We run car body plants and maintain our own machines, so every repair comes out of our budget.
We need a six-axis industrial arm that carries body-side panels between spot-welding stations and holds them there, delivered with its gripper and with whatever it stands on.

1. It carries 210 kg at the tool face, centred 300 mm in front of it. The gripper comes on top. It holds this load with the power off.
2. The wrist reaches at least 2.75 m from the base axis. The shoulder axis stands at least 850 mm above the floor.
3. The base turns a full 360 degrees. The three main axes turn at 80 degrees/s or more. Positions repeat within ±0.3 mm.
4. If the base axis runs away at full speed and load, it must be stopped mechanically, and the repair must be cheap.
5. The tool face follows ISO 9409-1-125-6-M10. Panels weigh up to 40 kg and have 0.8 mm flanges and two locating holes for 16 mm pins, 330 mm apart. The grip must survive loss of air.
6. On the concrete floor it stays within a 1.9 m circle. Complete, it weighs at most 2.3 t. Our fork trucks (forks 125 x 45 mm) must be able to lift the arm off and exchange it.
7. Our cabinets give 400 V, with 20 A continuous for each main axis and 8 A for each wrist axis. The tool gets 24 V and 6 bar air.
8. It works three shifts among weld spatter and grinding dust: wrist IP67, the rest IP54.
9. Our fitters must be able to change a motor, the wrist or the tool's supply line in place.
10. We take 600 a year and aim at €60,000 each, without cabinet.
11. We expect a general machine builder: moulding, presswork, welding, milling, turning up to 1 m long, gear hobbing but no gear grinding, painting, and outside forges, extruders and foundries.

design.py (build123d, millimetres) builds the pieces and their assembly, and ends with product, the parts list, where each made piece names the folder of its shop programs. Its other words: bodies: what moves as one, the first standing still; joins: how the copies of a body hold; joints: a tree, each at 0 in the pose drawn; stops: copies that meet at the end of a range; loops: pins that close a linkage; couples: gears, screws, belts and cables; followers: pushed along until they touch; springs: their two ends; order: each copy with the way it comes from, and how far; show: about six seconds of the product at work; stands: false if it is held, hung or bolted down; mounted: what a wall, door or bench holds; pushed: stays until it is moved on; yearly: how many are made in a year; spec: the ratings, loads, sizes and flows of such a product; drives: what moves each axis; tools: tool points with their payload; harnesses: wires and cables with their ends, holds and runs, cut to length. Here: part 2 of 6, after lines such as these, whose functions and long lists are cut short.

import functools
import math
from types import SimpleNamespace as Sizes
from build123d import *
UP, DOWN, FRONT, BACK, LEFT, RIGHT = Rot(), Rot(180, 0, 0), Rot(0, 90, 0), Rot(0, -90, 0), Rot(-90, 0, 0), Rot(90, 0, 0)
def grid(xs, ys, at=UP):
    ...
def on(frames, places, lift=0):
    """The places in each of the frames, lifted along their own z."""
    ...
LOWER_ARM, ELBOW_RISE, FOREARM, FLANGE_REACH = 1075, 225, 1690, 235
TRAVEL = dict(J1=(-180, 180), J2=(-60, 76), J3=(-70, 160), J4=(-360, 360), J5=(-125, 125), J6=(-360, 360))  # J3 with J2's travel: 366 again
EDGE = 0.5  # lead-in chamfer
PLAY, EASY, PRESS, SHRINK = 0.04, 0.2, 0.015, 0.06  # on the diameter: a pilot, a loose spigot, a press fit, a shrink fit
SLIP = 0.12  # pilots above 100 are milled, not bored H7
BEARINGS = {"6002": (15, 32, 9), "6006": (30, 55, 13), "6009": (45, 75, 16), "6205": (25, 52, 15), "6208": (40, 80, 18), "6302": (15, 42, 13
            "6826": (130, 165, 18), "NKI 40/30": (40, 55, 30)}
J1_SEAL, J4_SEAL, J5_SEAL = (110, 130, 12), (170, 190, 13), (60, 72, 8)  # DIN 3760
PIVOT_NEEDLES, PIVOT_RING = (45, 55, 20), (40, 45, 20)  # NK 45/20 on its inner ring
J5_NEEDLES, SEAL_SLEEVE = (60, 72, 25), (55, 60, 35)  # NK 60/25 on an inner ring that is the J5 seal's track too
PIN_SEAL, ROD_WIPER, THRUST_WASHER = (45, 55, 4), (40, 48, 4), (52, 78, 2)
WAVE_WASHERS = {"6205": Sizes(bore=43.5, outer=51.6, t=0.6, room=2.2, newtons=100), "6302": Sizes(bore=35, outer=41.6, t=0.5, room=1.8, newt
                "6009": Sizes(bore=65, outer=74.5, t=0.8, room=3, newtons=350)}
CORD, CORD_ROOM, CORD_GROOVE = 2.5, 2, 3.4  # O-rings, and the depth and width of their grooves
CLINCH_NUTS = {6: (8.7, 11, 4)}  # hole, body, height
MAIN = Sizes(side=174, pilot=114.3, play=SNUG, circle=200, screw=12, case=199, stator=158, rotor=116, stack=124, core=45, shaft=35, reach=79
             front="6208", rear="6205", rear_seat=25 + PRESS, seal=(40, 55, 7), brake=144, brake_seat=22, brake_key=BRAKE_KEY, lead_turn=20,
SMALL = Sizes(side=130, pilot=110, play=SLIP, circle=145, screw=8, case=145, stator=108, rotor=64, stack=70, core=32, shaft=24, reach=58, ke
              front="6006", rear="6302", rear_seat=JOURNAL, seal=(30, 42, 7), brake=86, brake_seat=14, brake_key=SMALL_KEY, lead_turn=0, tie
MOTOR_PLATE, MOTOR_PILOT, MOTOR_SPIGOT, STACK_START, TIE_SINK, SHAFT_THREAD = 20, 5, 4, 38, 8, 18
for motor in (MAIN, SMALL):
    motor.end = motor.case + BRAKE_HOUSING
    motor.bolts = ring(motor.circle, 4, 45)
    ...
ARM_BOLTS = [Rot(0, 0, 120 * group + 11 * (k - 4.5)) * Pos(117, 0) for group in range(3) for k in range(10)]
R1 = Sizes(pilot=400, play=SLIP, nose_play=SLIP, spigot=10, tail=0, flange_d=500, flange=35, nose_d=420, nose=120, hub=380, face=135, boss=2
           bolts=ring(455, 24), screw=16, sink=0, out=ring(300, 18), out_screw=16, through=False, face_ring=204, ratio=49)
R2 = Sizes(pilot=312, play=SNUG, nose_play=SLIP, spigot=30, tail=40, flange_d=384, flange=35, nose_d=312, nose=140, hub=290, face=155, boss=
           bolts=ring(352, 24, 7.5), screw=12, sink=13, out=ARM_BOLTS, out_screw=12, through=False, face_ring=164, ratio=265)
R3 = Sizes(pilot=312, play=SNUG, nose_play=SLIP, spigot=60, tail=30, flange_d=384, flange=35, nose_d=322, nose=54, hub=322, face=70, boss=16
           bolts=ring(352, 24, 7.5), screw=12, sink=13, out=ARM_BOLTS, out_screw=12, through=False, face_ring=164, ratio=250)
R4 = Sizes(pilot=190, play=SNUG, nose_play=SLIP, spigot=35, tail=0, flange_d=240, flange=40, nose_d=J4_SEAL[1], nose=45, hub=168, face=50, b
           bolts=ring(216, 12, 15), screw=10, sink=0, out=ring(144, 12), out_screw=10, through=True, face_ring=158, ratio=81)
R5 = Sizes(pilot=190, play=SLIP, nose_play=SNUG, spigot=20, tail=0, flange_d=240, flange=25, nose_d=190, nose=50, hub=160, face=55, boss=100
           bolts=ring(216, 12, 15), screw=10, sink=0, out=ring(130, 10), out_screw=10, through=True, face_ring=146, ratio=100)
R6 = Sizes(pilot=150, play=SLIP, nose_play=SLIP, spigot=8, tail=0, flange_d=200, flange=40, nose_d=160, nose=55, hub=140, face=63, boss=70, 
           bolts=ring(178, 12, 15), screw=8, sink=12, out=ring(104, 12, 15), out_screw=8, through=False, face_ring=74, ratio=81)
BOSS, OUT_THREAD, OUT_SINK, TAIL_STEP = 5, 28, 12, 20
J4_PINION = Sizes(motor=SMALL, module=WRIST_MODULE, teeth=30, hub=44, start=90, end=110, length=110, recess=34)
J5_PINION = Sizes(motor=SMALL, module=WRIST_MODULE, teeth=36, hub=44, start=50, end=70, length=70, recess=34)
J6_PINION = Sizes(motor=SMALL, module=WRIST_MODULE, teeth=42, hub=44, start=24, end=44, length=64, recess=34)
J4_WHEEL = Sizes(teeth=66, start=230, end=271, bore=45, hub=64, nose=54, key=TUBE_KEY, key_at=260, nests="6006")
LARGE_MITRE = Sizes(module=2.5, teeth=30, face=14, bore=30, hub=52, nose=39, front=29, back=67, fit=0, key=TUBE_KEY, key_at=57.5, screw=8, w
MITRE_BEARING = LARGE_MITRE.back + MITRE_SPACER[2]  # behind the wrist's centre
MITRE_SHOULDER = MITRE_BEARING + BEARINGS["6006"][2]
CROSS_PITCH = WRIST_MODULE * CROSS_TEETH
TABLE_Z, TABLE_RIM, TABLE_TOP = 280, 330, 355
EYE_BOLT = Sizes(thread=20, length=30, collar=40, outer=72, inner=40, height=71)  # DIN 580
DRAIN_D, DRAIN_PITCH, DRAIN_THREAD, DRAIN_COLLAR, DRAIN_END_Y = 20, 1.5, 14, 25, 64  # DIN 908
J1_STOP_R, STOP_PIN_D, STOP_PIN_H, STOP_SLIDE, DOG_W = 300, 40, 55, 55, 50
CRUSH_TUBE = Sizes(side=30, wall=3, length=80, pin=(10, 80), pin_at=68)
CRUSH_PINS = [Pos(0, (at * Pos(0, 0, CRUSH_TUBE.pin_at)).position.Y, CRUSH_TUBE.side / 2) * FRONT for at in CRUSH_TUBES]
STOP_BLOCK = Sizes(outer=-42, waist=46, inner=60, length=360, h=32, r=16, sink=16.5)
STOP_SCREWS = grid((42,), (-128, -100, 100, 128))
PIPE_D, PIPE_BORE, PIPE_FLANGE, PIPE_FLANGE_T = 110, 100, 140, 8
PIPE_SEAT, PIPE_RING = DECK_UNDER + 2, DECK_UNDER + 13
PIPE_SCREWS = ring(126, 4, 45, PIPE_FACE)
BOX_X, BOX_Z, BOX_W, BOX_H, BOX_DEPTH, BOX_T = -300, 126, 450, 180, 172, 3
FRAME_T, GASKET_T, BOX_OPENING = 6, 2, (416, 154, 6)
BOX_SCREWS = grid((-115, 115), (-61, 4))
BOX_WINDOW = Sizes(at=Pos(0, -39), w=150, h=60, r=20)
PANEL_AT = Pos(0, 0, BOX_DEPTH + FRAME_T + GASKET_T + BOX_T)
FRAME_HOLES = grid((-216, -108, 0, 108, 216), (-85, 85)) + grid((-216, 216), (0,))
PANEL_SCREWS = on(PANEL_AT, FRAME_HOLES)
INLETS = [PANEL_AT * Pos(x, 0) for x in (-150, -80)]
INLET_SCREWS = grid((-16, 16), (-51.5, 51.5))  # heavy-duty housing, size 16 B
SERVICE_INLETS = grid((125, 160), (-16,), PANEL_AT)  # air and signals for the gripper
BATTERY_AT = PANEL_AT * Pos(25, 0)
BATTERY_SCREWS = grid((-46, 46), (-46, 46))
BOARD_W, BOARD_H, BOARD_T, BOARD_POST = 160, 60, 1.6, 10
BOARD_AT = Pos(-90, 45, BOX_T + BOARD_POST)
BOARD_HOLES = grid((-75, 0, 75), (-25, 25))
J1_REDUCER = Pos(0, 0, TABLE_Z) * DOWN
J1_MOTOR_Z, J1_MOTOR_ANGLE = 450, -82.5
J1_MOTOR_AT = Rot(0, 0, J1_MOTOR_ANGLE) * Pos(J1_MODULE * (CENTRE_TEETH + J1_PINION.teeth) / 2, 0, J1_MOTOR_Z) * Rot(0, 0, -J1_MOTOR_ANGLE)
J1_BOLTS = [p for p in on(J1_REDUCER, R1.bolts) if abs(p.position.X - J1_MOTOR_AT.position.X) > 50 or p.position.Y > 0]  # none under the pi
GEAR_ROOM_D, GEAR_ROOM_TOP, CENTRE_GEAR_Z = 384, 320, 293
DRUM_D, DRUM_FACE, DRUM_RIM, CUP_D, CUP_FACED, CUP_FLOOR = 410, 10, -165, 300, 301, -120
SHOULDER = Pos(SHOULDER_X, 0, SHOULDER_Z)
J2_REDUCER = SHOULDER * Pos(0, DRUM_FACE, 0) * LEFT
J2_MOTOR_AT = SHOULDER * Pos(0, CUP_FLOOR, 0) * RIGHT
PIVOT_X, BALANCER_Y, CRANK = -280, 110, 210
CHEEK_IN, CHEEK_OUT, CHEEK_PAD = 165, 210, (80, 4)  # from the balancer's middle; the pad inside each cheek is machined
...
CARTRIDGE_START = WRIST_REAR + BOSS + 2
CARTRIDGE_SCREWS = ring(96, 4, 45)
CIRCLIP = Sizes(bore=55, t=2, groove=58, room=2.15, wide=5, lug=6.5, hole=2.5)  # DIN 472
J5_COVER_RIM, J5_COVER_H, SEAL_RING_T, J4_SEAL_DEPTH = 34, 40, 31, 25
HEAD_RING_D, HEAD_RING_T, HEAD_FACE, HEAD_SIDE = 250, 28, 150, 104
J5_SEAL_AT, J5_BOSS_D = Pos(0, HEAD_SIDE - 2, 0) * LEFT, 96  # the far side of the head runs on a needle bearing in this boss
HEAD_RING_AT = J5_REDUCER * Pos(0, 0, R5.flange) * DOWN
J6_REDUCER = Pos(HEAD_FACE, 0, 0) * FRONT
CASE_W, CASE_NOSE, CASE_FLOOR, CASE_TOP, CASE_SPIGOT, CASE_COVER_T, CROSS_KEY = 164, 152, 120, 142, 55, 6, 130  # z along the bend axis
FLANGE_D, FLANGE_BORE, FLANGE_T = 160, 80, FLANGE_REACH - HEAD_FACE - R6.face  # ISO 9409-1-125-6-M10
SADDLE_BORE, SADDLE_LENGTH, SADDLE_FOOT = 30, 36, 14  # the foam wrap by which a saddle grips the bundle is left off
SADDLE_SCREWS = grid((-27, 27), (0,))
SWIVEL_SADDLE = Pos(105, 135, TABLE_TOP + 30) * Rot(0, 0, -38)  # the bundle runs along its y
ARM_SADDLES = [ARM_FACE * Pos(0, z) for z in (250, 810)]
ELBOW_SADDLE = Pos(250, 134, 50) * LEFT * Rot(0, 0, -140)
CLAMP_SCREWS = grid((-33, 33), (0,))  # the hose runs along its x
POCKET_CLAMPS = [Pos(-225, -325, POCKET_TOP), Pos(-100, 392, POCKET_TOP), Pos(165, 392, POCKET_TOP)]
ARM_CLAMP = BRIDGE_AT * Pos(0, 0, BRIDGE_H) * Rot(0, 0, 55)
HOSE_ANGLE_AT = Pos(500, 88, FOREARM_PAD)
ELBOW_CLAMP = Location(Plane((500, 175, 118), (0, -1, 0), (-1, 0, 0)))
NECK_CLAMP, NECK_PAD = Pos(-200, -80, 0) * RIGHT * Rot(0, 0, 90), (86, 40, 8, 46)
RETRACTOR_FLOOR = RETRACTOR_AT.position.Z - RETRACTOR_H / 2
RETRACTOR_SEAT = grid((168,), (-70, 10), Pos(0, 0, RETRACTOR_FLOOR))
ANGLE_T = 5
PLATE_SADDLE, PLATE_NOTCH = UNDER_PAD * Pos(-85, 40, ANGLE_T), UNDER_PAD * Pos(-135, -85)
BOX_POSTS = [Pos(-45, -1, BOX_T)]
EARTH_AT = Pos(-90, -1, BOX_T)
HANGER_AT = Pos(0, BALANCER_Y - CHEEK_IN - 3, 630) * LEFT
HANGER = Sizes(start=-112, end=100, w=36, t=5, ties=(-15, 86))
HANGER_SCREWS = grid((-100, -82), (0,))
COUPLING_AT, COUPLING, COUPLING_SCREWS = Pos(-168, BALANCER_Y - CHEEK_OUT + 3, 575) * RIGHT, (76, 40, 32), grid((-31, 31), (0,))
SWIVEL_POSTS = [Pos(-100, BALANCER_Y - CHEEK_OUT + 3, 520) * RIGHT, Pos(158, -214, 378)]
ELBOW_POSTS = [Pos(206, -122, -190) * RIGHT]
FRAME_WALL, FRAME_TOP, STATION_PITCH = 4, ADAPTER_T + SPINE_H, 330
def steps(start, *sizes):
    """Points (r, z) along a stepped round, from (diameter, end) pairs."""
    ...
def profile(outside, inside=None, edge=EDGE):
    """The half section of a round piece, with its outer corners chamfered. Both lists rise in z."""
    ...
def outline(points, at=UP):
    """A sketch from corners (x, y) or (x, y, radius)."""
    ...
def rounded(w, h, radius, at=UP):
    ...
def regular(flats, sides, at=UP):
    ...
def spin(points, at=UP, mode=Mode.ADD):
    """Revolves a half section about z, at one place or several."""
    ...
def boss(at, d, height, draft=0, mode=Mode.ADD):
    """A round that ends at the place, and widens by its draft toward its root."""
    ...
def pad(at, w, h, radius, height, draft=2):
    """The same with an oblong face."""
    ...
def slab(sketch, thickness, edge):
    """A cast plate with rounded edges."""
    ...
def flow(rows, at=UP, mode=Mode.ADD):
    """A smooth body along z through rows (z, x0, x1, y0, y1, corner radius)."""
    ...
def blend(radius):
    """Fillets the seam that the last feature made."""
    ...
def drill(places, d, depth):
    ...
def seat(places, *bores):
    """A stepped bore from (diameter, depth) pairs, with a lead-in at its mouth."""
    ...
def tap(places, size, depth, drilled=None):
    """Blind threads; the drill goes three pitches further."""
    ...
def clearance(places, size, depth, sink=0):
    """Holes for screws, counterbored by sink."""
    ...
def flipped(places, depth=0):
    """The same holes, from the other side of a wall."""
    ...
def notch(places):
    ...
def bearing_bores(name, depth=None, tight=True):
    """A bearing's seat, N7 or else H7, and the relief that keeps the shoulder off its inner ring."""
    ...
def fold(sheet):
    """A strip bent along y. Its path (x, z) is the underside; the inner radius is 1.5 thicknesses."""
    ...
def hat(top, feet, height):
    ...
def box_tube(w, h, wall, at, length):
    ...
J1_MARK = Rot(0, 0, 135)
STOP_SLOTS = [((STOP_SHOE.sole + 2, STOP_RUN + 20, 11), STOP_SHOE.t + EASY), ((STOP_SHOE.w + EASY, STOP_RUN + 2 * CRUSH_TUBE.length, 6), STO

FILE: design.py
def stop_block_outline():
    """Its waist clears the J1 reducer."""
    b = STOP_BLOCK
    half = [(b.waist, 56, b.r), (b.inner, 86, b.r), (b.inner, b.length / 2, b.r), (b.outer, b.length / 2, b.r)]
    return outline(half + [(x, -y, r) for x, y, r in half[::-1]])


def make_stop_block():
    b = STOP_BLOCK
    with BuildPart() as block:
        extrude(stop_block_outline(), b.h)
        for size, depth in STOP_SLOTS:
            extrude(rounded(*size), depth, mode=Mode.SUBTRACT)
        clearance(on(UP, STOP_SCREWS, b.h), 16, b.h, b.sink)
        drill(on(UP, CRUSH_PINS, b.inner), CRUSH_TUBE.pin[0], b.inner - b.outer)
    return block.part


def make_crush_tube():
    t = CRUSH_TUBE
    with BuildPart() as tube:
        box_tube(t.side, t.side, t.wall, UP, t.length)
        drill(Pos(t.side / 2, 0, t.pin_at) * FRONT, t.pin[0], t.side)
    return tube.part


def make_eye_bolt():
    b = EYE_BOLT
    with BuildPart() as bolt:
        with Locations(Pos(0, 0, b.height - b.outer / 2) * RIGHT):
            Torus((b.outer + b.inner) / 4, (b.outer - b.inner) / 4)
        spin([(0, -b.length), *steps(-b.length, (b.thread, 0), (b.collar, 7)), (b.collar / 2 - 6, 12), (0, 12)])
    return bolt.part


def make_drain_plug():
    with BuildPart() as plug:
        spin(profile(steps(-DRAIN_THREAD, (DRAIN_D, 0), (DRAIN_COLLAR, 4))))
        extrude(regular(10, 6, Pos(0, 0, 4)), -7.5, mode=Mode.SUBTRACT)
    return plug.part


def make_bell_mouth(bore, spigot, sunk, collar, height):
    """A bush with a rounded mouth, over which cables or a hose glide."""
    round_off = min(height + 4, (collar - bore) / 2 - 3)
    return make_turned([(bore / 2, -sunk, 2), (spigot / 2 - EDGE, -sunk), (spigot / 2, EDGE - sunk), (spigot / 2, 0), (collar / 2, 0), (collar / 2, height, 2), (bore / 2, height, round_off)])


PIPE_BUSH = (90, PIPE_BORE + SHRINK, 20, 112, 5)
CABLE_PIPE = profile(steps(PIPE_SEAT - PIPE_FLANGE_T, (PIPE_FLANGE, PIPE_SEAT), (PIPE_D - 1, PIPE_SEAT + 3), (PIPE_D, PIPE_RING - CORD_GROOVE / 2),
                           (PIPE_D - 2 * CORD_ROOM, PIPE_RING + CORD_GROOVE / 2), (PIPE_D, TABLE_TOP + 2)), steps(PIPE_SEAT - PIPE_FLANGE_T, (PIPE_BORE, TABLE_TOP + 2)), 1.5)


def make_cable_pipe():
    with BuildPart() as pipe:
        spin(CABLE_PIPE)
        clearance(on(UP, PIPE_SCREWS, PIPE_FLANGE_T), 6, PIPE_FLANGE_T)
    return pipe.part


BOX_SHEET = Sizes(t=BOX_T, width=BOX_H, path=[(-BOX_W / 2, BOX_DEPTH), (-BOX_W / 2, 0), (BOX_W / 2, 0), (BOX_W / 2, BOX_DEPTH)])
PANEL_OUTLINE = (BOX_W, BOX_H + 2 * BOX_T, 2)


def make_connector_box():
    with BuildPart() as box:
        fold(BOX_SHEET)
        extrude(rounded(BOX_WINDOW.w, BOX_WINDOW.h, BOX_WINDOW.r, BOX_WINDOW.at), BOX_T, mode=Mode.SUBTRACT)
        clearance(on(UP, BOX_SCREWS, BOX_T), 8, BOX_T)
        drill(on(BOARD_AT, BOARD_HOLES, -BOARD_POST), 3, BOX_T)
        clearance([*BOX_POSTS, EARTH_AT], 6, BOX_T)
    return box.part


def make_box_floor():
    """Floor and roof."""
    half = BOX_W / 2
    with BuildPart() as floor:
        extrude(outline([(-half, 0, 2.5 * BOX_T), (half, 0, 2.5 * BOX_T), (half, BOX_DEPTH), (-half, BOX_DEPTH)]), BOX_T)
    return floor.part


def make_box_frame(thickness, hole=5):
    """The frame round the box's opening, and the gasket on it."""
    with BuildPart() as frame:
        extrude(rounded(*PANEL_OUTLINE), thickness)
        extrude(rounded(*BOX_OPENING), thickness, mode=Mode.SUBTRACT)
        drill(on(UP, FRAME_HOLES, thickness), hole, thickness)
    return frame.part


def make_connector_panel():
    face = Pos(0, 0, BOX_T) * PANEL_AT.inverse()
    with BuildPart() as panel:
        extrude(rounded(*PANEL_OUTLINE), BOX_T)
        for inlet in INLETS:
            extrude(rounded(36, 87, 3, face * inlet), -BOX_T, mode=Mode.SUBTRACT)
        extrude(rounded(81, 81, 6, face * BATTERY_AT), -BOX_T, mode=Mode.SUBTRACT)
        clearance(on(face, on(INLETS, INLET_SCREWS) + on(BATTERY_AT, BATTERY_SCREWS)), 4, BOX_T)
        drill(on(face, SERVICE_INLETS), 16.2, BOX_T)
        clearance(on(face, PANEL_SCREWS), 5, BOX_T)
    return panel.part


def make_inlet():
    with BuildPart() as inlet:
        extrude(rounded(45, 114, 4), 4)
        extrude(rounded(43, 93, 5), 29)
        extrude(rounded(34, 84, 3), -14)
        extrude(rounded(35, 85, 2, Pos(0, 0, 17)), 12, mode=Mode.SUBTRACT)
        clearance(on(UP, INLET_SCREWS, 4), 4, 4)
    return inlet.part


def make_battery_case():
    with BuildPart() as case:
        extrude(rounded(104, 104, 6), 4)
        extrude(rounded(82, 82, 10), 12)
        extrude(rounded(80, 80, 8), -68)
        clearance(on(UP, BATTERY_SCREWS, 4), 4, 4)
    return case.part


def make_encoder_board():
    with BuildPart() as board:
        with BuildSketch():
            Rectangle(BOARD_W, BOARD_H)
        extrude(amount=BOARD_T)
        drill(on(UP, BOARD_HOLES, BOARD_T), 3.2, BOARD_T)
    return board.part


def make_standoff(size, flats, length, stud):
    with BuildPart() as standoff:
        extrude(regular(flats, 6), length)
        boss(UP, size, stud)
        drill(Pos(0, 0, length), size, 2.5 * size)
    return standoff.part


# ================================================================ swivel body
J1_SEAL_AT = Pos(0, 0, GEAR_ROOM_TOP + 19)
J1_SEATS = [(J1_REDUCER, (R1.pilot, R1.spigot + 2)),
            (Pos(0, 0, GEAR_ROOM_TOP) * DOWN, *bearing_bores("6826", tight=False)),
            (J1_SEAL_AT * DOWN, J1_SEAL[1:], (PIPE_D + 6, 17))]
J1_MOTOR_SEAT = (J1_MOTOR_AT, (MAIN.pilot, MOTOR_PILOT + 2))
J2_SEAT = (J2_REDUCER, (R2.pilot, R2.spigot + 2))
J2_MOTOR_SEAT = (J2_MOTOR_AT, (MAIN.pilot, MOTOR_PILOT + 2))
J1_NIPPLE, J2_OUTLET = Pos(-150, -10, TABLE_TOP), J2_MOTOR_AT * Pos(122, 0)
CHEEK_PANEL = Pos(0, BALANCER_Y - CHEEK_OUT + 1, 0) * RIGHT
CHEEK_HOLES = grid((-235, -185), (768,), CHEEK_PANEL) + grid((-95, 60, 90), (768,), CHEEK_PANEL * Pos(0, 0, -2))  # for the user's brackets
LEFT_PAD = Pos(-165, 319, 545) * LEFT
SWIVEL_MARKS = [J1_MARK * Pos(283, 0) * J1_REDUCER, J2_REDUCER * Pos(DRUM_D / 2, 0)]


# Rows of the cast forms: z, rear, front, right, left, corner radius
PEDESTAL = [(312, 96, 402, -184, 40, 56), (350, 112, 394, -160, 12, 54), (400, 124, 392, -146, -3, 52), (460, 132, 404, -140, -8, 52), (520, 140, 424, -136, -9, 50),
            (580, 150, 440, -128, -11, 46), (660, 164, 450, -116, -16, 40)]
PEDESTAL_ROOM = [(350, 150, 364, -128, -22, 30), (400, 150, 366, -122, -26, 30), (460, 156, 378, -117, -30, 30), (520, 164, 396, -113, -31, 30), (570, 172, 410, -108, -33, 30)]
LEFT_CHEEK = [(306, -140, 100, 190, 240, 22), (350, -160, 108, 216, 266, 22), (400, -188, 102, 248, 292, 19), (460, -222, 74, 274, 312, 17), (530, -256, -6, 282, 316, 15),
              (600, -294, -106, 282, 316, 15), (650, -320, -178, 282, 316, 15), (700, -322, -240, 282, 316, 15)]
CHEEK_FOOT = [(318, -258, -40, -124, -34, 40), (350, -250, -52, -110, -46, 29), (385, -246, -62, -101, -54, 21), (425, -244, -68, -96, -59, 16)]
STOOL = [(0, -134), (64, -134), (58, -100, 30), (58, -62, 34), (87, -22), (0, -22)]  # half section, below the J1 motor
RIGHT_CHEEK = [(-225, 305), (-246, 510, 220), (-366, 668, 70), (-272, 802, 60), (-20, 788, 900), (200, 812), (200, 305)]
CHEEK_WINDOW = [(-70, 366, 44), (106, 366, 30), (106, 744, 36), (-52, 744, 44)]
STOP_LUG, STOP_LUG_W = [(80, 0), (-34, 0, 12), (-30, 40, 30), (128, 96), (128, 40)], 68  # inward from the buffer, and back from it


def stop_lug(at, way):
    """It carries a J2 buffer; its back slopes down onto the drum."""
    slab(outline([(way * inward, -back, *edge) for inward, back, *edge in STOP_LUG], at * Pos(0, STOP_LUG_W / 2) * RIGHT), STOP_LUG_W, 9)


@functools.cache
def swivel_casting():
    side = lambda y: Pos(0, y, 0) * RIGHT
    right = BALANCER_Y - CHEEK_IN
    with BuildPart() as body:
        spin([(0, TABLE_Z), (283, TABLE_Z), (281, TABLE_RIM, 18), (240, TABLE_RIM + 2, 40), (205, TABLE_TOP, 40), (0, TABLE_TOP)])
        slab(outline([(60, -215), (412, -192, 80), (412, 56, 80), (110, 235)], Pos(0, 0, TABLE_Z + 5)), 36, 12)
        blend(10)
        pad(Pos(J1_STOP_R + 11, 0, TABLE_Z - 22) * DOWN, 48, DOG_W, 5, 32, 1)  # the dog for the J1 stop
        # the shoulder's drum on its pedestal
        with BuildPart():
            spin([(0, DRUM_RIM), (170, DRUM_RIM, 9), (180, -146, 30), (DRUM_D / 2 - 2, -108, 70), (DRUM_D / 2, DRUM_FACE), (0, DRUM_FACE)], SHOULDER * LEFT)
            flow(PEDESTAL)
            blend(10)
        blend(12)
        for x in (225, 260, 295, 330):
            extrude(outline([(-180, 318), (-176, 330, 6), (-152, 362), (-140, 318)], Pos(x, 0) * Rot(0, 0, 90) * RIGHT), 6, both=True)
        # the right cheek, with the window for the cables, and the left cheek; a low wall joins them behind
        with BuildPart():
            slab(outline(RIGHT_CHEEK, side(right - 3)), 39, 15)
            flow(CHEEK_FOOT)
            extrude(outline(CHEEK_WINDOW, side(right + 30)), 100, mode=Mode.SUBTRACT)
            blend(8)
        blend(10)
        for stop, way in zip(J2_STOPS, (1, -1)):
            stop_lug(stop * Pos(0, -3), way)
        extrude(outline([(-256, 548, 10), (-332, 668, 50), (-258, 780, 36), (-134, 776, 10)], CHEEK_PANEL), -4)
        with BuildPart():
            flow(LEFT_CHEEK)
            boss(PIVOTS[0], 116, CHEEK_OUT - CHEEK_IN - CHEEK_PAD[1], 2)
        blend(12)
        revolve(outline([(228, TABLE_RIM - 8), (274, TABLE_RIM - 8), (266, 392, 14), (236, 392, 14)], Rot(0, 0, 100) * RIGHT), Axis.Z, 100)
        pad(LEFT_PAD, 76, 76, 10, 6, 10)
        boss(PIVOTS[1], 116, CHEEK_OUT - CHEEK_IN - CHEEK_PAD[1], 2)
        boss(flipped(PIVOTS, CHEEK_OUT - CHEEK_IN), *CHEEK_PAD)
        for x in POCKET_PADS:
            for way in (LEFT, RIGHT):
                flow([(z, -w / 2, w / 2, -28, 28, r) for z, w, r in ((-112, 120, 26), (-70, 104, 24), (-30, 92, 20), (0, 88, 18))], Pos(x, 0, POCKET_Z - 10) * way * Pos(0, 0, POCKET_Y))
        pad(SWIVEL_SADDLE, 76, 40, 8, 40, 3)
        boss(SWIVEL_POSTS[1], 24, 26, 8)
        # the J1 motor's stool
        spin(STOOL, J1_MOTOR_AT)
        pad(J1_MOTOR_AT, 178, 178, 22, 26, 1)
        # cored rooms
        boss(SHOULDER * side(DRUM_RIM), CUP_D + 6, CUP_FLOOR - DRUM_RIM, -4, Mode.SUBTRACT)
        spin([(0, 0), (R2.pilot / 2 - 4, 0), (R2.pilot / 2 - 4, -38), (178, -50, 8), (176, -98, 15), (53, -98), (52, CUP_FLOOR - DRUM_FACE), (0, CUP_FLOOR - DRUM_FACE)], J2_REDUCER, Mode.SUBTRACT)
        spin([(0, TABLE_Z), (GEAR_ROOM_D / 2 + 2, TABLE_Z), (GEAR_ROOM_D / 2, GEAR_ROOM_TOP + 8, 8), (104, GEAR_ROOM_TOP + 8, 4), (98, GEAR_ROOM_TOP), (54, GEAR_ROOM_TOP), (53, TABLE_TOP), (0, TABLE_TOP)], mode=Mode.SUBTRACT)
        boss(Pos(0, 0, TABLE_TOP) * DOWN, PIPE_D + 12, 16, 8, Mode.SUBTRACT)  # room for the pipe's mouth
        boss(J1_MOTOR_AT, 100, J1_MOTOR_Z - TABLE_Z - 9, -0.5, Mode.SUBTRACT)
        with BuildPart(mode=Mode.SUBTRACT):
            flow(PEDESTAL_ROOM)
            drill(SHOULDER * side(DRUM_RIM), DRUM_D - 6, -DRUM_RIM)
            extrude(rounded(150, 66, 33, Pos(275, 0, 404) * side(-90)), 80)
    return body.part


def make_swivel_body():
    with BuildPart() as body:
        add(swivel_casting())
        for bore in (*J1_SEATS, J1_MOTOR_SEAT, J2_SEAT, J2_MOTOR_SEAT):
            seat(*bore)
        seat(PIVOTS, (PIN_SHANK, CHEEK_OUT - CHEEK_IN))
        drill(J2_MOTOR_AT * Pos(0, 0, 14), CUP_FACED, 14)
        tap(J1_BOLTS, R1.screw, 28)
        tap(on(J2_REDUCER, R2.bolts), R2.screw, 26)
        tap(on([J1_MOTOR_AT, J2_MOTOR_AT], MAIN.bolts), MAIN.screw, 23)
        tap(on(PIVOTS, PIN_SCREWS), 8, 16)
        tap(POCKET_BOLTS, 16, 28)
        tap(J2_STOPS, J2_BUFFER[2], 15)
        tap(CHEEK_HOLES, 10, 16)
        tap(grid((-24, 24), (-24, 24), LEFT_PAD), 8, 14)
        tap(on(SWIVEL_SADDLE, SADDLE_SCREWS) + on(HANGER_AT, HANGER_SCREWS) + SWIVEL_POSTS, 6, 13)
        tap(on(COUPLING_AT, COUPLING_SCREWS), 6, 15)
        tap(J1_NIPPLE, 6, 8, 30)
        tap(J2_OUTLET, 12, 19, 34)
        notch(SWIVEL_MARKS)
    return body.part


def make_harness_hanger():
    h = HANGER
    with BuildPart() as hanger:
        extrude(rounded(h.end - h.start, h.w, 8, Pos((h.start + h.end) / 2, 0)), h.t)
        for x in (h.ties[0] - 20, h.ties[0] + 20, h.ties[1] - 14):
            extrude(rounded(6, 14, 3, Pos(x, 0)), h.t, mode=Mode.SUBTRACT)
        clearance(on(UP, HANGER_SCREWS, h.t), 6, h.t)
    return hanger.part


POCKET_SLOT = (84, 36)


def make_fork_pocket(way):
    """way: 1 on the left, -1 on the right."""
    side = Pos(0, 0, POCKET_Z) * (LEFT if way > 0 else RIGHT)
    with BuildPart() as pocket:
        box_tube(POCKET_H, POCKET_W, POCKET_WALL, Pos(POCKET_FROM, way * (POCKET_Y + POCKET_W / 2), POCKET_Z) * FRONT, POCKET_TO - POCKET_FROM)
        clearance(grid(POCKET_BOLT_X, (0,), side * Pos(0, 0, POCKET_Y + POCKET_WALL)), 16, POCKET_WALL)
        for x in POCKET_PADS:
            extrude(rounded(*POCKET_SLOT, 18, side * Pos(x, 0, POCKET_Y + POCKET_W)), -POCKET_WALL, mode=Mode.SUBTRACT)
        drill(on([c for c in POCKET_CLAMPS if c.position.Y * way > 0], CLAMP_SCREWS), 8, POCKET_WALL)
    return pocket.part


def make_mast():
    with BuildPart() as mast:
        box_tube(MAST, MAST, FRAME_WALL, UP, MAST_H)
    return mast.part


def make_mast_plate():
    with BuildPart() as plate:
        extrude(outline([(-105, -25, 8), (-20, -45), (85, -45, 8), (85, 45, 8), (-10, 45, 8), (-45, 88, 8), (-105, 25, 8)]), 6)
        extrude(rounded(18, 44, 9, Pos(50, 0)), 6, mode=Mode.SUBTRACT)
        clearance(grid((28, 72), (-30, 30), Pos(0, 0, 6)), 8, 6)
    return plate.part


def make_mast_gusset():
    with BuildPart() as gusset:
        extrude(outline([(0, 0), (35, 0), (35, 8), (8, 60), (0, 60)]), 6)
    return gusset.part


def make_buffer(d, height, stud):
    with BuildPart() as buffer:
        spin([(0, -12), *steps(-12, (stud, 0)), (d / 2, 0), (d / 2 - 1, height, 4), (0, height)])
    return buffer.part


# ================================================================ balancer
CAN_SEAT = (Pos(0, 0, CAN_FRONT), (CAN_BORE, 10))
CAN_HOLE = 90
THRUST_SINK = THRUST_WASHER[2] - (CHEEK_IN - CAN_BOSS) + EASY
THRUST_SEATS = on(UP, TRUNNIONS, -THRUST_SINK)
TRUNNION_DEPTH = PIN_SEAL[2] + PIVOT_NEEDLES[2]
TRUNNION_BORES = [(PIVOT_NEEDLES[1] - PRESS, TRUNNION_DEPTH), (51, TRUNNION_DEPTH + 2)]  # grease comes through the pin, and leaves past the needles and the seal


@functools.cache
def can_outside():
    with BuildPart() as can:
        spin([(0, CAN_REAR), (96, CAN_REAR), (102, CAN_REAR + 7, 8), (CAN_D / 2, CAN_REAR + 11, 26), (CAN_D / 2, CAN_FRONT), (0, CAN_FRONT)])
        boss(TRUNNIONS, 92, 32, 12)
        blend(10)
        boss([Pos(118, 0, -50) * side * Pos(0, 0, 108) for side in (LEFT, RIGHT)], 36, 80, 4)  # for lifting eyes, whose threads are left off
        blend(10)
    return can.part


CAN_ROOM = [(0, CAN_REAR), (CAN_HOLE / 2, CAN_REAR), (CAN_HOLE / 2 + 1, CAN_REAR + 24), (137, CAN_REAR + 26, 16), (137, -80), (131, -50), (131, 50), (137, 80),
            (137, CAN_FRONT - 60), (130, CAN_FRONT - 36), (130, CAN_FRONT), (0, CAN_FRONT)]


@functools.cache
def can_casting():
    with BuildPart() as can:
        add(can_outside())
        spin(CAN_ROOM, mode=Mode.SUBTRACT)
    return can.part


def make_balancer_can():
    with BuildPart() as can:
        add(can_casting())
        seat(*CAN_SEAT)
        drill(TRUNNIONS, THRUST_WASHER[1] + EASY, THRUST_SINK)
        seat(THRUST_SEATS, *TRUNNION_BORES)
        tap(CAN_SCREWS, 8, 22)
        tap(on(Pos(0, 0, CAN_REAR) * DOWN, CAN_COVER_SCREWS), 6, 13)
    return can.part


BALANCER_PLATE = profile(steps(CAN_FRONT - 8, (CAN_BORE - EASY, CAN_FRONT), (CAN_D, CAN_FRONT + CAN_PLATE)),
                         steps(CAN_FRONT - 8, *[(s.outer + SPRING_ROOM, CAN_FRONT + s.seat) for s in SPRINGS], (BUSH_D, CAN_FRONT + CAN_PLATE)))
BUSH_AT = Pos(0, 0, CAN_FRONT + CAN_PLATE)
GREASE_GROOVE = [BUSH_NIPPLE.position.Z + way * BUSH_GROOVE[1] / 2 for way in (-1, 1)]
GUIDE_BUSH = profile(steps(-BUSH_LENGTH, (BUSH_D - PLAY, 0), (BUSH_COLLAR_D, BUSH_COLLAR)),
                     steps(-BUSH_LENGTH, (ROD_D, BUSH_COLLAR - ROD_WIPER[2]), (ROD_WIPER[1], BUSH_COLLAR)))
ROD_RELIEF = (19.5, 6)  # DIN 76
BALANCER_ROD = profile(steps(-ROD_LENGTH - ROD_TAIL, (ROD_THREAD, -ROD_LENGTH - ROD_RELIEF[1]), (ROD_RELIEF[0], -ROD_LENGTH), (ROD_D - 2 * PLAY, 0), ROD_RELIEF, (ROD_THREAD, ROD_NOSE)), edge=1)
EYE_SEAT = (Pos(0, 0, EYE_W / 2), bearing_bores("NKI 40/30", EYE_W + 1)[0])

DISC_SPIGOTS = [(s.outer - 2 * s.wire - SPRING_ROOM, end) for s, end in zip(SPRINGS, [s.seat for s in SPRINGS[1:]] + [SPRING_SPIGOT])]
SPRING_DISC = profile(steps(-DISC_T, (SPRINGS[0].outer + SPRING_ROOM, 0), *DISC_SPIGOTS), steps(-DISC_T, (ROD_THREAD + 0.5, 0), (60, SPRING_SPIGOT)), 1)
TRUNNION_FACE = CAN_BOSS - CHEEK_OUT
PIN_SHOULDER = TRUNNION_FACE - THRUST_SINK - PIN_SEAL[2]
PIVOT_PIN = profile(steps(PIN_SHOULDER - PIVOT_RING[2], (PIN_D + PRESS, PIN_SHOULDER), (PIN_SEAL[0], TRUNNION_FACE), (PIN_SHANK - PLAY, 0), (PIN_HEAD, PIN_HEAD_T)))
EYE_SIDE = BALANCER_Y + EYE_W / 2 - ROD_PIN_AT.position.Y
ROD_PIN = profile(steps(J2_HUB_IN + 2 - ROD_PIN_AT.position.Y, (PIN_D + PRESS, EYE_SIDE - PIN_SEAL[2] + EASY), (PIN_SEAL[0], EYE_SIDE + 3), (PIN_SHANK - PLAY, 0), (PIN_HEAD, PIN_HEAD_T)))
EYE_SPACER = profile(steps(0, (PIN_SEAL[0], SPACER_LENGTH)), steps(0, (PIN_D + PLAY, SPACER_LENGTH)))  # backs the bearing's inner ring, and is the seal's track


def make_balancer_plate():
    with BuildPart() as plate:
        spin(BALANCER_PLATE)
        clearance(on(UP, CAN_SCREWS, CAN_PLATE), 8, CAN_PLATE)
        tap(on(BUSH_AT, BUSH_SCREWS), 6, 14)
    return plate.part


def make_guide_bush():
    with BuildPart() as bush:
        spin(GUIDE_BUSH)
        drill(Pos(0, 0, GREASE_GROOVE[1]), *BUSH_GROOVE)
        clearance(on(UP, BUSH_SCREWS, BUSH_COLLAR), 6, BUSH_COLLAR, BUSH_SINK)
        tap(BUSH_NIPPLE, 6, 8, 34)
    return bush.part


def make_turned(section):
    with BuildPart() as piece:
        spin(section)
    return piece.part


def make_balancer_rod():
    flats, depth = ROD_SOCKET
    tail = Pos(0, 0, -ROD_LENGTH - ROD_TAIL) * DOWN
    with BuildPart() as rod:
        spin(BALANCER_ROD)
        drill(tail, flats, depth + 4)
        extrude(regular(flats, 6, tail * Rot(0, 0, 30)), -depth, mode=Mode.SUBTRACT)
    return rod.part


def make_spring_pin(d, length):
    """ISO 8752."""
    with BuildPart() as pin:
        spin(profile(steps(0, (d, length)), steps(0, (0.6 * d, length)), 0.3))
        extrude(outline([(0, -0.3), (d, -0.3), (d, 0.3), (0, 0.3)]), length, mode=Mode.SUBTRACT)
    return pin.part


def make_spring_disc():
    return make_turned(SPRING_DISC)


def make_balancer_spring(s):
    return make_washer(s.outer - 2 * s.wire, s.outer, SPRING_FITTED)


def make_rod_eye():
    """z along the pin; the rod screws in from -x."""
    with BuildPart() as eye:
        with BuildSketch():
            Circle(EYE_R)
            Rectangle(EYE_NECK, 48, align=(Align.MAX, Align.CENTER))
            fillet(vertices().filter_by_position(Axis.X, -40, -20), 16)
        extrude(amount=EYE_W / 2, both=True)
        seat(*EYE_SEAT)
        drill(Pos(-EYE_NECK, 0) * BACK, ROD_THREAD, EYE_NECK - 20)
        tap(EYE_NIPPLE, 6, 8, 13)
    return eye.part


def make_pin(section, greased=False):
    with BuildPart() as pin:
        spin(section)
        clearance(on(UP, PIN_SCREWS, PIN_HEAD_T), 8, PIN_HEAD_T, 6)
        tap(Pos(0, 0, PIN_HEAD_T), 10, 16, greased and PIN_HEAD_T - section[0][1])  # for a puller, and the grease nipple
    return pin.part


def make_balancer_cover():
    with BuildPart() as cover:
        with BuildSketch():
            Circle(80)
        extrude(amount=5)
        clearance(on(UP, CAN_COVER_SCREWS, 5), 6, 5)
    return cover.part


# ================================================================ lower arm
ARM_SEATS = [(output * DOWN, (R2.boss, BOSS + 3)) for output in (J2_OUTPUT, J3_OUTPUT)]
SKIRT_BORE, DISC_D = 322, 272
ARM_MARKS = [Pos(180, J2_HUB_IN, 0) * RIGHT, Pos(-158, J3_OUTPUT.position.Y, LOWER_ARM) * RIGHT]
PIN_SHANK_DEPTH = ROD_PIN_AT.position.Y - CLEVIS_PAD.position.Y


def arm_section(z, rear, front, inner, outer, radius, wall=0):
    """Both flanks lean in from the parting."""
    rear, front, inner, outer, radius = rear + wall, front - wall, inner + wall, outer - wall, radius - wall / 2
    below, above = (abs(y - ARM_PARTING) * math.tan(math.radians(2.5)) for y in (inner, outer))
    return outline([(rear + below, inner, radius), (front - below, inner, radius), (front, ARM_PARTING),
                    (front - above, outer, radius), (rear + above, outer, radius), (rear, ARM_PARTING)], Pos(0, 0, z))


def hub(at, d, inner, outer, edge):
    lean = lambda y: d / 2 - abs(y - ARM_PARTING) * math.tan(math.radians(1.5))
    spin([(0, inner), (lean(inner), inner), (d / 2, ARM_PARTING), (lean(outer), outer, *edge), (0, outer)], at * LEFT)


@functools.cache
def arm_outside():
    with BuildPart() as arm:
        loft([arm_section(*row) for row in ARM_ROWS])
        hub(UP, J2_HUB_D, J2_HUB_IN, J2_HUB_OUT, (12,))
        blend(10)
        hub(Pos(0, 0, LOWER_ARM), J3_HUB_D, J3_OUTPUT.position.Y, J3_HUB_OUT, (8,))
        hub(Pos(-CRANK, 0, 0), 96, J2_HUB_IN + 2, ROD_PIN_AT.position.Y, ())
        pad(ARM_FACE * Pos(0, 530), 112, 620, 16, 46, 8)
        blend(10)
        pad(BRIDGE_AT, 196, 64, 10, 24, 3)
        blend(3)
        boss(ARM_BOSSES, 22, 14, 6)
        pad(Rot(0, LUG_ANGLE, 0) * Pos(0, -56, STOP_R + 2) * RIGHT, LUG_W - 1, 60, 8, ARM_PARTING + 56, 1.2)
        sector = [(r * math.cos(math.radians(a)), r * math.sin(math.radians(a)), 3) for a, way in zip(J3_STOP_FACES, (1, -1)) for r in (J3_STOP_R - 26 * way, J3_STOP_R + 26 * way)]
        extrude(outline(sector, Pos(0, ELBOW_FACE + 3, LOWER_ARM) * RIGHT), -80)
        for disc in (J2_DISC_AT, J3_DISC_AT):
            spin([(0, 0), (DISC_D / 2, 0), (DISC_D / 2 + 36, 60), (0, 60)], disc, Mode.SUBTRACT)
        boss(J3_DISH_AT * DOWN, J3_DISH_D, 8, 45, Mode.SUBTRACT)
        with BuildSketch(Plane(Pos(0, ARM_RIB.root, 0) * RIGHT)):
            with BuildLine():
                rib = CenterArc((0, 0), ARM_RIB.r, ARM_RIB.start, ARM_RIB.arc)
            SlotArc(rib, ARM_RIB.w)
        extrude(amount=ARM_RIB.h, taper=35)
        boss(J2_OUTPUT, SKIRT_BORE, R2.face, 1.5, Mode.SUBTRACT)
        boss(J3_OUTPUT, R3.hub + 6, 12, 45, Mode.SUBTRACT)
        spin([(0, 0), (R2.boss / 2 - 3, 0), (R2.boss / 2 - 6, -24, 8), (0, -24)], [face for face, _ in ARM_SEATS], Mode.SUBTRACT)
    return arm.part


@functools.cache
def arm_room():
    with BuildPart() as room:
        loft([arm_section(*row, ARM_WALL) for row in [(116, -138, 182, 68, 260, 15), *ARM_ROWS[1:-1]]])
        for z, d in ((0, J2_HUB_D + 6), (LOWER_ARM, J3_HUB_D + 30)):
            drill(Pos(0, ARM_PAD, z) * LEFT, d, ARM_PAD)
        boss(flipped(ARM_CORE_HOLES), 52, ARM_PAD - 240)
    return room.part


@functools.cache
def arm_casting():
    with BuildPart() as arm:
        add(arm_outside())
        add(arm_room(), mode=Mode.SUBTRACT)
        extrude(rounded(200, CLEVIS_W, 4, Pos(CLEVIS_FLOOR - 100, BALANCER_Y)), 120, both=True, mode=Mode.SUBTRACT)
        boss(CLEVIS_PAD, PIN_SHANK - 2, 6)
    return arm.part


def make_lower_arm():
    with BuildPart() as arm:
        add(arm_casting())
        for bore in ARM_SEATS:
            seat(*bore)
        clearance(on([J2_DISC_AT, J3_DISC_AT], ARM_BOLTS), 12, 62, ARM_SINK)
        tap(ARM_NIPPLES, 6, 8, 42)
        seat(ROD_PIN_AT, (PIN_SHANK, PIN_SHANK_DEPTH), (PIN_D, ROD_PIN_AT.position.Y - J2_HUB_IN))
        tap(on(ROD_PIN_AT, PIN_SCREWS), 8, 16)
        tap(J3_STOPS, J3_BUFFER[2], 14)
        tap(ARM_BOSSES, 8, 10)
        notch(ARM_MARKS)
        tap(on(ARM_SADDLES, SADDLE_SCREWS) + on(ARM_COVER_AT, ARM_COVER_SCREWS) + on(BRIDGE_AT, BRIDGE_SCREWS), 6, 12)
    return arm.part


ARM_COVER_SHEET = Sizes(t=2, width=380, path=hat(62, 108, 34))
BRIDGE_SHEET = Sizes(t=BRIDGE_T, width=100, path=hat(124, 200, BRIDGE_H - BRIDGE_T))


def make_arm_cover():
    with BuildPart() as cover:
        fold(ARM_COVER_SHEET)
        clearance(on(UP, ARM_COVER_SCREWS, ARM_COVER_SHEET.t), 6, ARM_COVER_SHEET.t)
    return cover.part


def make_hose_bridge():
    with BuildPart() as bridge:
        fold(BRIDGE_SHEET)
        clearance(on(UP, BRIDGE_SCREWS, BRIDGE_T), 6, BRIDGE_T)
        clearance(on(BRIDGE_AT.inverse() * ARM_CLAMP, CLAMP_SCREWS), 8, BRIDGE_T)
    return bridge.part


def make_saddle():
    """Cut from an extrusion; the bundle runs along y."""
    r = SADDLE_BORE / 2
    half = [(r, SADDLE_BORE, r - 1), (r, 0), (35, 0), (35, SADDLE_FOOT, 2), (r + 6, SADDLE_FOOT), (r + 6, SADDLE_BORE + 6, 8)]
    with BuildPart() as saddle:
        extrude(outline(half + [(-x, *rest) for x, *rest in half[::-1]], RIGHT), SADDLE_LENGTH / 2, both=True)
        clearance(on(UP, SADDLE_SCREWS, SADDLE_FOOT), 6, SADDLE_FOOT)
    return saddle.part


# ================================================================ elbow housing and forearm
J3_SEAT = (J3_REDUCER, (R3.pilot, R3.spigot + 2))
J3_MOTOR_SEAT = (J3_MOTOR_AT, (MAIN.pilot, MOTOR_PILOT + 2))
WRIST_MOTOR_SEAT = (SMALL.pilot, MOTOR_PILOT + 2)
ROOT_SEAT = (Pos(GEARBOX_FRONT, 0, 0) * FRONT, (GEARBOX_BORE, ROOT_SPIGOT + 2))
ELBOW_MARKS = [J3_REDUCER * Pos(-196, 0)]
ELBOW_LUG = [(200, 0, 3), (252, 0, 3), (246, 30, 20), (215, 80, 6), (175, 80, 3)]  # from J3 outward, and back from the buffer
GEARBOX = [(162, 268, 40), (190, 268, 52), (220, 264, 76), (250, 254, 98), (280, 238, 112), (GEARBOX_FRONT, ROOT_D + 4, 113)]  # x, across, corner radius
ELBOW_CHIN = [(-392, 70, 150, 52, 112, 28), (-374, 62, 204, 0, 119, 46), (-344, 100, 234, -54, 120, 52), (-300, 128, 248, -92, 121, 52), (-240, 143, 251, -112, 123, 48),
              (-170, 146, 252, -121, 123, 46), (-100, 147, 258, -125, 124, 44), (-40, 148, 262, -122, 121, 44)]
CHIN_ROOM = [(-340, 140, 206, -24, 98, 26), (-300, 160, 226, -66, 100, 28), (-240, 172, 230, -90, 101, 26), (-190, 172, 231, -97, 101, 26), (-140, 172, 232, -100, 101, 26)]


@functools.cache
def elbow_casting():
    with BuildPart() as housing:
        with BuildPart():
            flow([(x, -w / 2, w / 2, -w / 2, w / 2, r) for x, w, r in GEARBOX], FRONT)
            extrude(rounded(276, 276, 40, Pos(GEARBOX_REAR, 0, 0) * FRONT), 26)
            extrude(outline([(2, 3), (202, 3), (202, 145), (-28, 145), (2, 110)], Pos(GEARBOX_REAR, 0, 0) * FRONT), 4, mode=Mode.SUBTRACT)  # only the motors' three quarters are faced
        flow(ELBOW_CHIN)
        with BuildPart():  # the drum for J3, and its web
            spin([(0, 10), (140, 10), (176, 30, 36), (181, 94, 14), (194, 106, 6), (195, ELBOW_FACE), (0, ELBOW_FACE)], ELBOW * LEFT)
            slab(outline([(-10, -60), (90, -44, 90), (150, 4), (200, 4), (200, -150), (-10, -150)], Pos(0, 118, 0) * RIGHT), 92, 16)
        pad(ELBOW_COVER_AT, *ELBOW_COVER, 14, 6)
        blend(3)
        boss(VALVE_POSTS, 26, 30, 10)
        pad(ELBOW * Pos(-24, ELBOW_FACE - 3, -196) * LEFT, 52, 40, 8, 36)
        for face, end, way in zip(J3_STOP_FACES, TRAVEL["J3"], (1, -1)):
            at = ELBOW * Pos(0, 184, 0) * Rot(0, end - way * STOP_LEAD - face, 0) * RIGHT
            extrude(outline([(r, way * (J3_BUFFER[1] + back), edge) for r, back, edge in ELBOW_LUG], at), 72 if way > 0 else 40)
        extrude(outline([(43, -28, 3), (45.5, -5, 3), (150, -5), (150, -92), (119, -62, 20)], Pos(0, 146, 0) * RIGHT), 46)  # the upper lug's root
        boss(ELBOW_SADDLE, 80, 34, 8)
        boss([ELBOW_NIPPLE, ELBOW_OUTLET], 24, 12, 8)
        boss(ELBOW_POSTS, 22, 14, 8)
        pad(Pos(170, -30, RETRACTOR_FLOOR), 36, 116, 10, 16)
        # cored rooms
        spin([(0, 0), (R3.pilot / 2 - 4, 0), (R3.pilot / 2 - 6, -98, 6), (53, -98), (52, -130), (0, -130)], J3_REDUCER, Mode.SUBTRACT)
        boss(ROOT_SEAT[0], GEARBOX_BORE - 6, GEARBOX_FRONT - GEARBOX_REAR - 18, -0.5, Mode.SUBTRACT)
        for at, pinion in zip(WRIST_MOTOR_AT, (J4_PINION, J5_PINION, J6_PINION)):
            boss(at, pinion.module * (pinion.teeth + 2) + 10, max(pinion.length, 72) + 5, -0.5, Mode.SUBTRACT)
        flow([(x, -w / 2, w / 2, -w / 2, w / 2, r) for x, w, r in ((163, 230, 24), (200, 228, 42), (240, 214, 66), (268, 196, 84))], FRONT, Mode.SUBTRACT)
        extrude(rounded(ELBOW_COVER[0] - 40, ELBOW_COVER[1] - 44, 24, ELBOW_COVER_AT), -34, mode=Mode.SUBTRACT)
        flow(CHIN_ROOM, mode=Mode.SUBTRACT)
        extrude(outline([(58, -130), (112, -170), (150, -140, 12), (142, -34, 12), (58, -76, 12)], Pos(0, 98, 0) * RIGHT), 50, mode=Mode.SUBTRACT)
    return housing.part


def make_elbow_housing():
    with BuildPart() as housing:
        add(elbow_casting())
        for bore in (J3_SEAT, J3_MOTOR_SEAT, ROOT_SEAT):
            seat(*bore)
        seat(WRIST_MOTOR_AT, WRIST_MOTOR_SEAT)
        tap(on(J3_REDUCER, R3.bolts), R3.screw, 26)
        tap(ROOT_BOLTS, 12, 28)
        tap(on(J3_MOTOR_AT, MAIN.bolts), MAIN.screw, 23)
        tap(on(WRIST_MOTOR_AT, SMALL.bolts), SMALL.screw, 16)
        tap(RETRACTOR_SEAT, 8, 14)
        tap(on(ELBOW_COVER_AT, ELBOW_COVER_SCREWS) + on(ELBOW_SADDLE, SADDLE_SCREWS) + ELBOW_POSTS, 6, 13)
        tap(ELBOW_HOLES, 8, 10)
        tap(VALVE_POSTS, VALVE_POST[0], 14)
        tap([ELBOW_NIPPLE, ELBOW_OUTLET], 6, 10, 32)
        tap(J3_OUTLET, 12, 19, 34)
        notch(ELBOW_MARKS)
    return housing.part


def make_elbow_cover():
    with BuildPart() as cover:
        extrude(rounded(*ELBOW_COVER), 3)
        clearance(on(UP, ELBOW_COVER_SCREWS, 3), 6, 3)
    return cover.part


def make_valve_plate():
    with BuildPart() as plate:
        extrude(outline(VALVE_PLATE), VALVE_PLATE_T)
        clearance(on(VALVE_PLATE_AT.inverse(), VALVE_POSTS, VALVE_POST[2] + VALVE_PLATE_T), VALVE_POST[0], VALVE_PLATE_T)
        drill(on(VALVE_PLATE_AT.inverse() * MANIFOLD_AT, MANIFOLD_SCREWS), 6, VALVE_PLATE_T)
    return plate.part


def make_manifold():
    """Its four stations are spare, for other tools, and closed by blanking plates."""
    length, width, height = MANIFOLD
    with BuildPart() as manifold:
        extrude(rounded(length, width, 3), height)
        for at in grid((-39, -13, 13, 39), (0,), Pos(0, 0, height)):
            extrude(rounded(23, width - 10, 2, at), 12)
            boss(on(at, grid((0,), (-22, 22)), 14), 7, 2)
        clearance(on(UP, MANIFOLD_SCREWS, height), 6, height)
    return manifold.part


ROOT_START, ROOT_BACK = GEARBOX_FRONT - ROOT_SPIGOT, GEARBOX_FRONT + ROOT_T
FOREARM_START, FOREARM_END = ROOT_START - HOLDER_NOSE, BELL_SEAM + BELL_NOSE
CORE_MOUTH = [(0, 0), (39, 0), (38, 2), (31, 2)]  # (r, depth): the lathe's centre sits below the faced rim
FOREARM_ROOM = [*[(r, FOREARM_START + depth) for r, depth in CORE_MOUTH], (31, ROOT_BACK + 2), (TUBE_D / 2 - TUBE_WALL, ROOT_BACK + 22, 20), (TUBE_D / 2 - TUBE_WALL, 1170, 40), (31, 1215),
                *[(r, FOREARM_END - depth) for r, depth in CORE_MOUTH[::-1]]]
ROOT_STEPS = [(NOSE_D - SLIP / 2, FOREARM_START, ROOT_START), (GEARBOX_BORE - SLIP, ROOT_START, GEARBOX_FRONT), (ROOT_D, GEARBOX_FRONT, ROOT_BACK)]
BELL_STEPS = [(BELL_NECK, BELL_SEAM, BELL_SEAM - 10), (NOSE_D - SLIP / 2, FOREARM_END, BELL_SEAM)]
FRONT_PAD = Pos(1150, 0, 78)


def turn_down(d, start, end):
    """A spigot on the forearm's axis, from its tip to its shoulder."""
    spin(profile(steps(start, (BELL_D, end)), [(d / 2 - EDGE, start), *steps(start + math.copysign(EDGE, end - start), (d, end))], 0), FRONT, Mode.SUBTRACT)


def forearm_casting():
    """One casting from the root flange to the bell. The rated load bends its tube with 31 MPa, the drive's peak with 95."""
    with BuildPart() as forearm:
        spin([(0, FOREARM_START), *steps(FOREARM_START, *[(round(d) + 6, end) for d, _, end in ROOT_STEPS], (ROOT_NECK, ROOT_BACK + 4)), (79, ROOT_BACK + 12, 12), (TUBE_D / 2, ROOT_TAPER_END, 300),
              (TUBE_D / 2, 1210, 120), (BELL_NECK / 2 + 3, BELL_SEAM), *steps(BELL_SEAM, (NOSE_D + 6, FOREARM_END)), (0, FOREARM_END)], FRONT)
        for at in (TOP_PAD, UNDER_PAD):
            pad(at, 44, 80, 10, 36, 5)
            blend(8)
        pad(FRONT_PAD, 36, 44, 10, 20, 8)
        blend(6)
        boss(Pos(1205, 0, -82) * DOWN, 26, 18, 10)
        spin(FOREARM_ROOM, FRONT, Mode.SUBTRACT)
    return forearm.part


def make_forearm():
    with BuildPart() as forearm:
        add(forearm_casting())
        for step in ROOT_STEPS + BELL_STEPS:
            turn_down(*step)
        clearance(on(UP, ROOT_BOLTS, ROOT_T), 12, ROOT_T)
        tap(RING_BOLTS, 12, 31)
        tap(on(HOLDER_FACE, HOLDER_SCREWS), 6, 14)
        tap(on([TOP_PAD, UNDER_PAD], PAD_SCREWS), 8, 18)
        tap(FRONT_PAD, 8, 12)
    return forearm.part


BEARING_HOLDER = profile(steps(0, (HOLDER_D, HOLDER_T)), steps(0, (NOSE_D, HOLDER_NOSE + 1), (67, ROOT_START - J4_WHEEL.end - BEARINGS["6009"][2]), (BEARINGS["6009"][1] - PRESS, HOLDER_T)))
BELL_BORES = [(NOSE_D, FOREARM_END + CORD_ROOM), (67, J4_FRONT_BEARING - WAVE_WASHERS["6009"].room), (BEARINGS["6009"][1], BELL_FLOOR),  # the bearing floats: warm, the forearm grows 0.3 more than the shaft
              (170, BELL_END - R4.spigot - 2), (R4.pilot, BELL_END)]
BELL_FLARE = [(BELL_NECK / 2 + 2, BELL_SEAM + 8), (BELL_D / 2, BELL_START)]
BELL_RING = [(*p, 16) if p in BELL_FLARE else p for p in profile([(BELL_NECK / 2, BELL_SEAM), *BELL_FLARE, (BELL_D / 2, BELL_END)], steps(BELL_SEAM, *BELL_BORES))]


def make_bearing_holder():
    with BuildPart() as holder:
        spin(BEARING_HOLDER)
        clearance(on(UP, HOLDER_SCREWS, HOLDER_T), 6, HOLDER_T)
    return holder.part


def make_bell_ring():
    with BuildPart() as bell:
        spin(BELL_RING)
        clearance(on(BACK, RING_BOLTS, BELL_FLOOR - BELL_SEAM), 12, BELL_FLOOR - BELL_SEAM)
        extrude(rounded(*DOWEL_SLOT, J4_DOWEL * Pos(0, 0, BELL_END)), -J4_DOWEL_END - 1, mode=Mode.SUBTRACT)
        tap(on(UP, R4.bolts, BELL_END), R4.screw, 23)
        tap(on(BACK, [BELL_NIPPLE, BELL_OUTLET]), 6, 10, 40)
    return bell.part


HARNESS_PLATE_SHEET = Sizes(t=ANGLE_T, width=190, path=[(-60, 0), (150, 0), (150, 36)])
HARNESS_PLATE_AT = UNDER_PAD * Pos(-40, 0) * Rot(0, 0, -90)
HOSE_ANGLE_SHEET = Sizes(t=ANGLE_T, width=270, path=[(0, 58), (0, 0), (62, 0)])


def harness_notch():
    """The bundle comes down through it to its saddle"""
    return rounded(170, 80, 20, HARNESS_PLATE_AT.inverse() * PLATE_NOTCH)


def make_harness_plate():
    with BuildPart() as plate:
        fold(HARNESS_PLATE_SHEET)
        extrude(harness_notch(), ANGLE_T, mode=Mode.SUBTRACT)
        clearance(on(HARNESS_PLATE_AT.inverse() * UNDER_PAD, PAD_SCREWS, ANGLE_T), 8, ANGLE_T)
        drill(on(HARNESS_PLATE_AT.inverse() * PLATE_SADDLE, SADDLE_SCREWS), CLINCH_NUTS[6][0], ANGLE_T)
    return plate.part


def make_hose_angle():
    with BuildPart() as angle:
        fold(HOSE_ANGLE_SHEET)
        clearance(on(HOSE_ANGLE_AT.inverse() * TOP_PAD, PAD_SCREWS, ANGLE_T), 8, ANGLE_T)
        clearance(on(HOSE_ANGLE_AT.inverse() * ELBOW_CLAMP, CLAMP_SCREWS), 8, ANGLE_T)
    return angle.part


# ================================================================ wrist
WRIST_REAR_AT = Pos(WRIST_REAR, 0, 0) * BACK
SHIM_AT = Pos(CARTRIDGE_START + CARTRIDGE_FLANGE + SHIM_T, 0, 0) * BACK
CARTRIDGE_SEAT = (WRIST_REAR_AT, (R4.boss, SHIM_AT.position.X - WRIST_REAR), (CARTRIDGE_D, CARTRIDGE_FIT + 8))
J5_OUTPUT_SEAT = (Pos(0, WRIST_DISC, 0) * RIGHT, (R5.boss, BOSS + 1))
J5_BOSS_CORE = 62
J5_SEAL_SEAT = (J5_SEAL_AT, (J5_SEAL[1], J5_SEAL[2] + J5_NEEDLES[2]))
SEAL_TRACK = 26
HEAD_RING_SEAT = (HEAD_RING_AT, (R5.nose_d, HEAD_RING_T))
J6_SEAT = (J6_REDUCER, (R6.pilot, R6.spigot + 1), (56, 40))
CROSS_CORE = CASE_SPIGOT - 5
CROSS_SEAT = (Pos(CROSS_PITCH, HEAD_SIDE, 0) * LEFT, (CASE_SPIGOT, HEAD_SIDE - 10))
HOLDER_MARKS = [Pos(0, J4_SEAL[0] / 2, SEAL_RING_T) * Rot(0, 0, 90)]
WRIST_MARKS = [Pos(WRIST_REAR + SEAL_TRACK + 7, 88.5, 0) * LEFT, Pos(-135, -NECK_SIDE, 0) * RIGHT]
HEAD_MARKS = [HEAD_RING_AT * Pos(-HEAD_RING_D / 2, 0), J6_REDUCER * Pos(-102, 0)]
FLANGE_MARKS = [Pos(-FLANGE_D / 2 - 2, 0, FLANGE_T)]

@functools.cache
def wrist_casting():
    with BuildPart() as wrist:
        spin([(0, WRIST_REAR), (J4_SEAL[0] / 2 + 3, WRIST_REAR), (J4_SEAL[0] / 2 + 3, WRIST_REAR + 32, 4), (70, -230, 8), (67, -208, 30), (52, -170, 60), (46, -140), (0, -140)], FRONT)
        slab(outline([(-225, -NECK_R), (NECK_R, -NECK_R, NECK_R - 1), (NECK_R, NECK_R, NECK_R - 1), (-225, NECK_R)], Pos(0, NECK_SIDE, 0) * RIGHT), 2 * NECK_SIDE, 24)
        spin([(0, 0), (R5.hub / 2, 0), (R5.hub / 2 - 1, -26, 4), (0, -26)], J5_OUTPUT_SEAT[0])
        blend(6)
        boss(J5_SEAL_AT, J5_BOSS_D, HEAD_SIDE - NECK_SIDE + 12, 1.5)
        pad(NECK_CLAMP, *NECK_PAD)
        # cored room
        spin([(0, WRIST_REAR), (38, WRIST_REAR), (38, WRIST_REAR + CARTRIDGE_FIT), (42.5, WRIST_REAR + CARTRIDGE_FIT + 5), (42.5, -20), (36, 0), (0, 0)], FRONT, Mode.SUBTRACT)
        spin([(0, WRIST_DISC), (43, WRIST_DISC), (42, 0), (36, 42, 8), (0, 42)], LEFT, Mode.SUBTRACT)
        drill(J5_SEAL_AT, J5_BOSS_CORE, HEAD_SIDE)
    return wrist.part


def make_wrist_housing():
    with BuildPart() as wrist:
        add(wrist_casting())
        turn_down(J4_SEAL[0], WRIST_REAR, WRIST_REAR + SEAL_TRACK)
        for bore in (CARTRIDGE_SEAT, J5_OUTPUT_SEAT, J5_SEAL_SEAT):
            seat(*bore)
        tap(on(WRIST_REAR_AT, R4.out) + on(J5_OUTPUT_SEAT[0], R5.out), 10, 18)
        tap(on(SHIM_AT, CARTRIDGE_SCREWS), 4, 10)
        tap(on(NECK_CLAMP, CLAMP_SCREWS), 8, 14)
        notch(WRIST_MARKS)
    return wrist.part


SEAL_RING = profile(steps(0, (R4.flange_d, SEAL_RING_T)), steps(0, (J4_SEAL[1], J4_SEAL_DEPTH), (J4_SEAL[0] + 3, SEAL_RING_T)))  # the seal's bore is its pilot on the reducer
J5_COVER = profile([(R5.flange_d / 2 + 2, 0), (R5.flange_d / 2 + 2, J5_COVER_RIM), (96, J5_COVER_RIM), (90, J5_COVER_H)], steps(0, (R5.pilot, R5.spigot + 2), (0, J5_COVER_H)), 1)
CARTRIDGE = profile(steps(CARTRIDGE_START, (R4.boss - 1, CARTRIDGE_START + CARTRIDGE_FLANGE), (CARTRIDGE_D - PLAY, WRIST_REAR + CARTRIDGE_FIT), (66, -LARGE_MITRE.back)),
                    steps(CARTRIDGE_START, (48, -MITRE_SHOULDER), (CIRCLIP.bore - PRESS, -LARGE_MITRE.back)))
TOOL_FLANGE = profile(steps(0, (FLANGE_D, FLANGE_T)), [(R6.boss / 2, 0), (R6.boss / 2, BOSS + 1), (0, BOSS + 1), (0, FLANGE_T - 8), (FLANGE_BORE / 2, FLANGE_T - 8), (FLANGE_BORE / 2, FLANGE_T)])


def make_bearing_cartridge():
    with BuildPart() as cartridge:
        spin(CARTRIDGE)
        drill(Pos(0, 0, CIRCLIP.room - MITRE_BEARING), CIRCLIP.groove, CIRCLIP.room)
        clearance(flipped(CARTRIDGE_SCREWS, -CARTRIDGE_START), 4, CARTRIDGE_FLANGE, CARTRIDGE_SINK)
    return cartridge.part
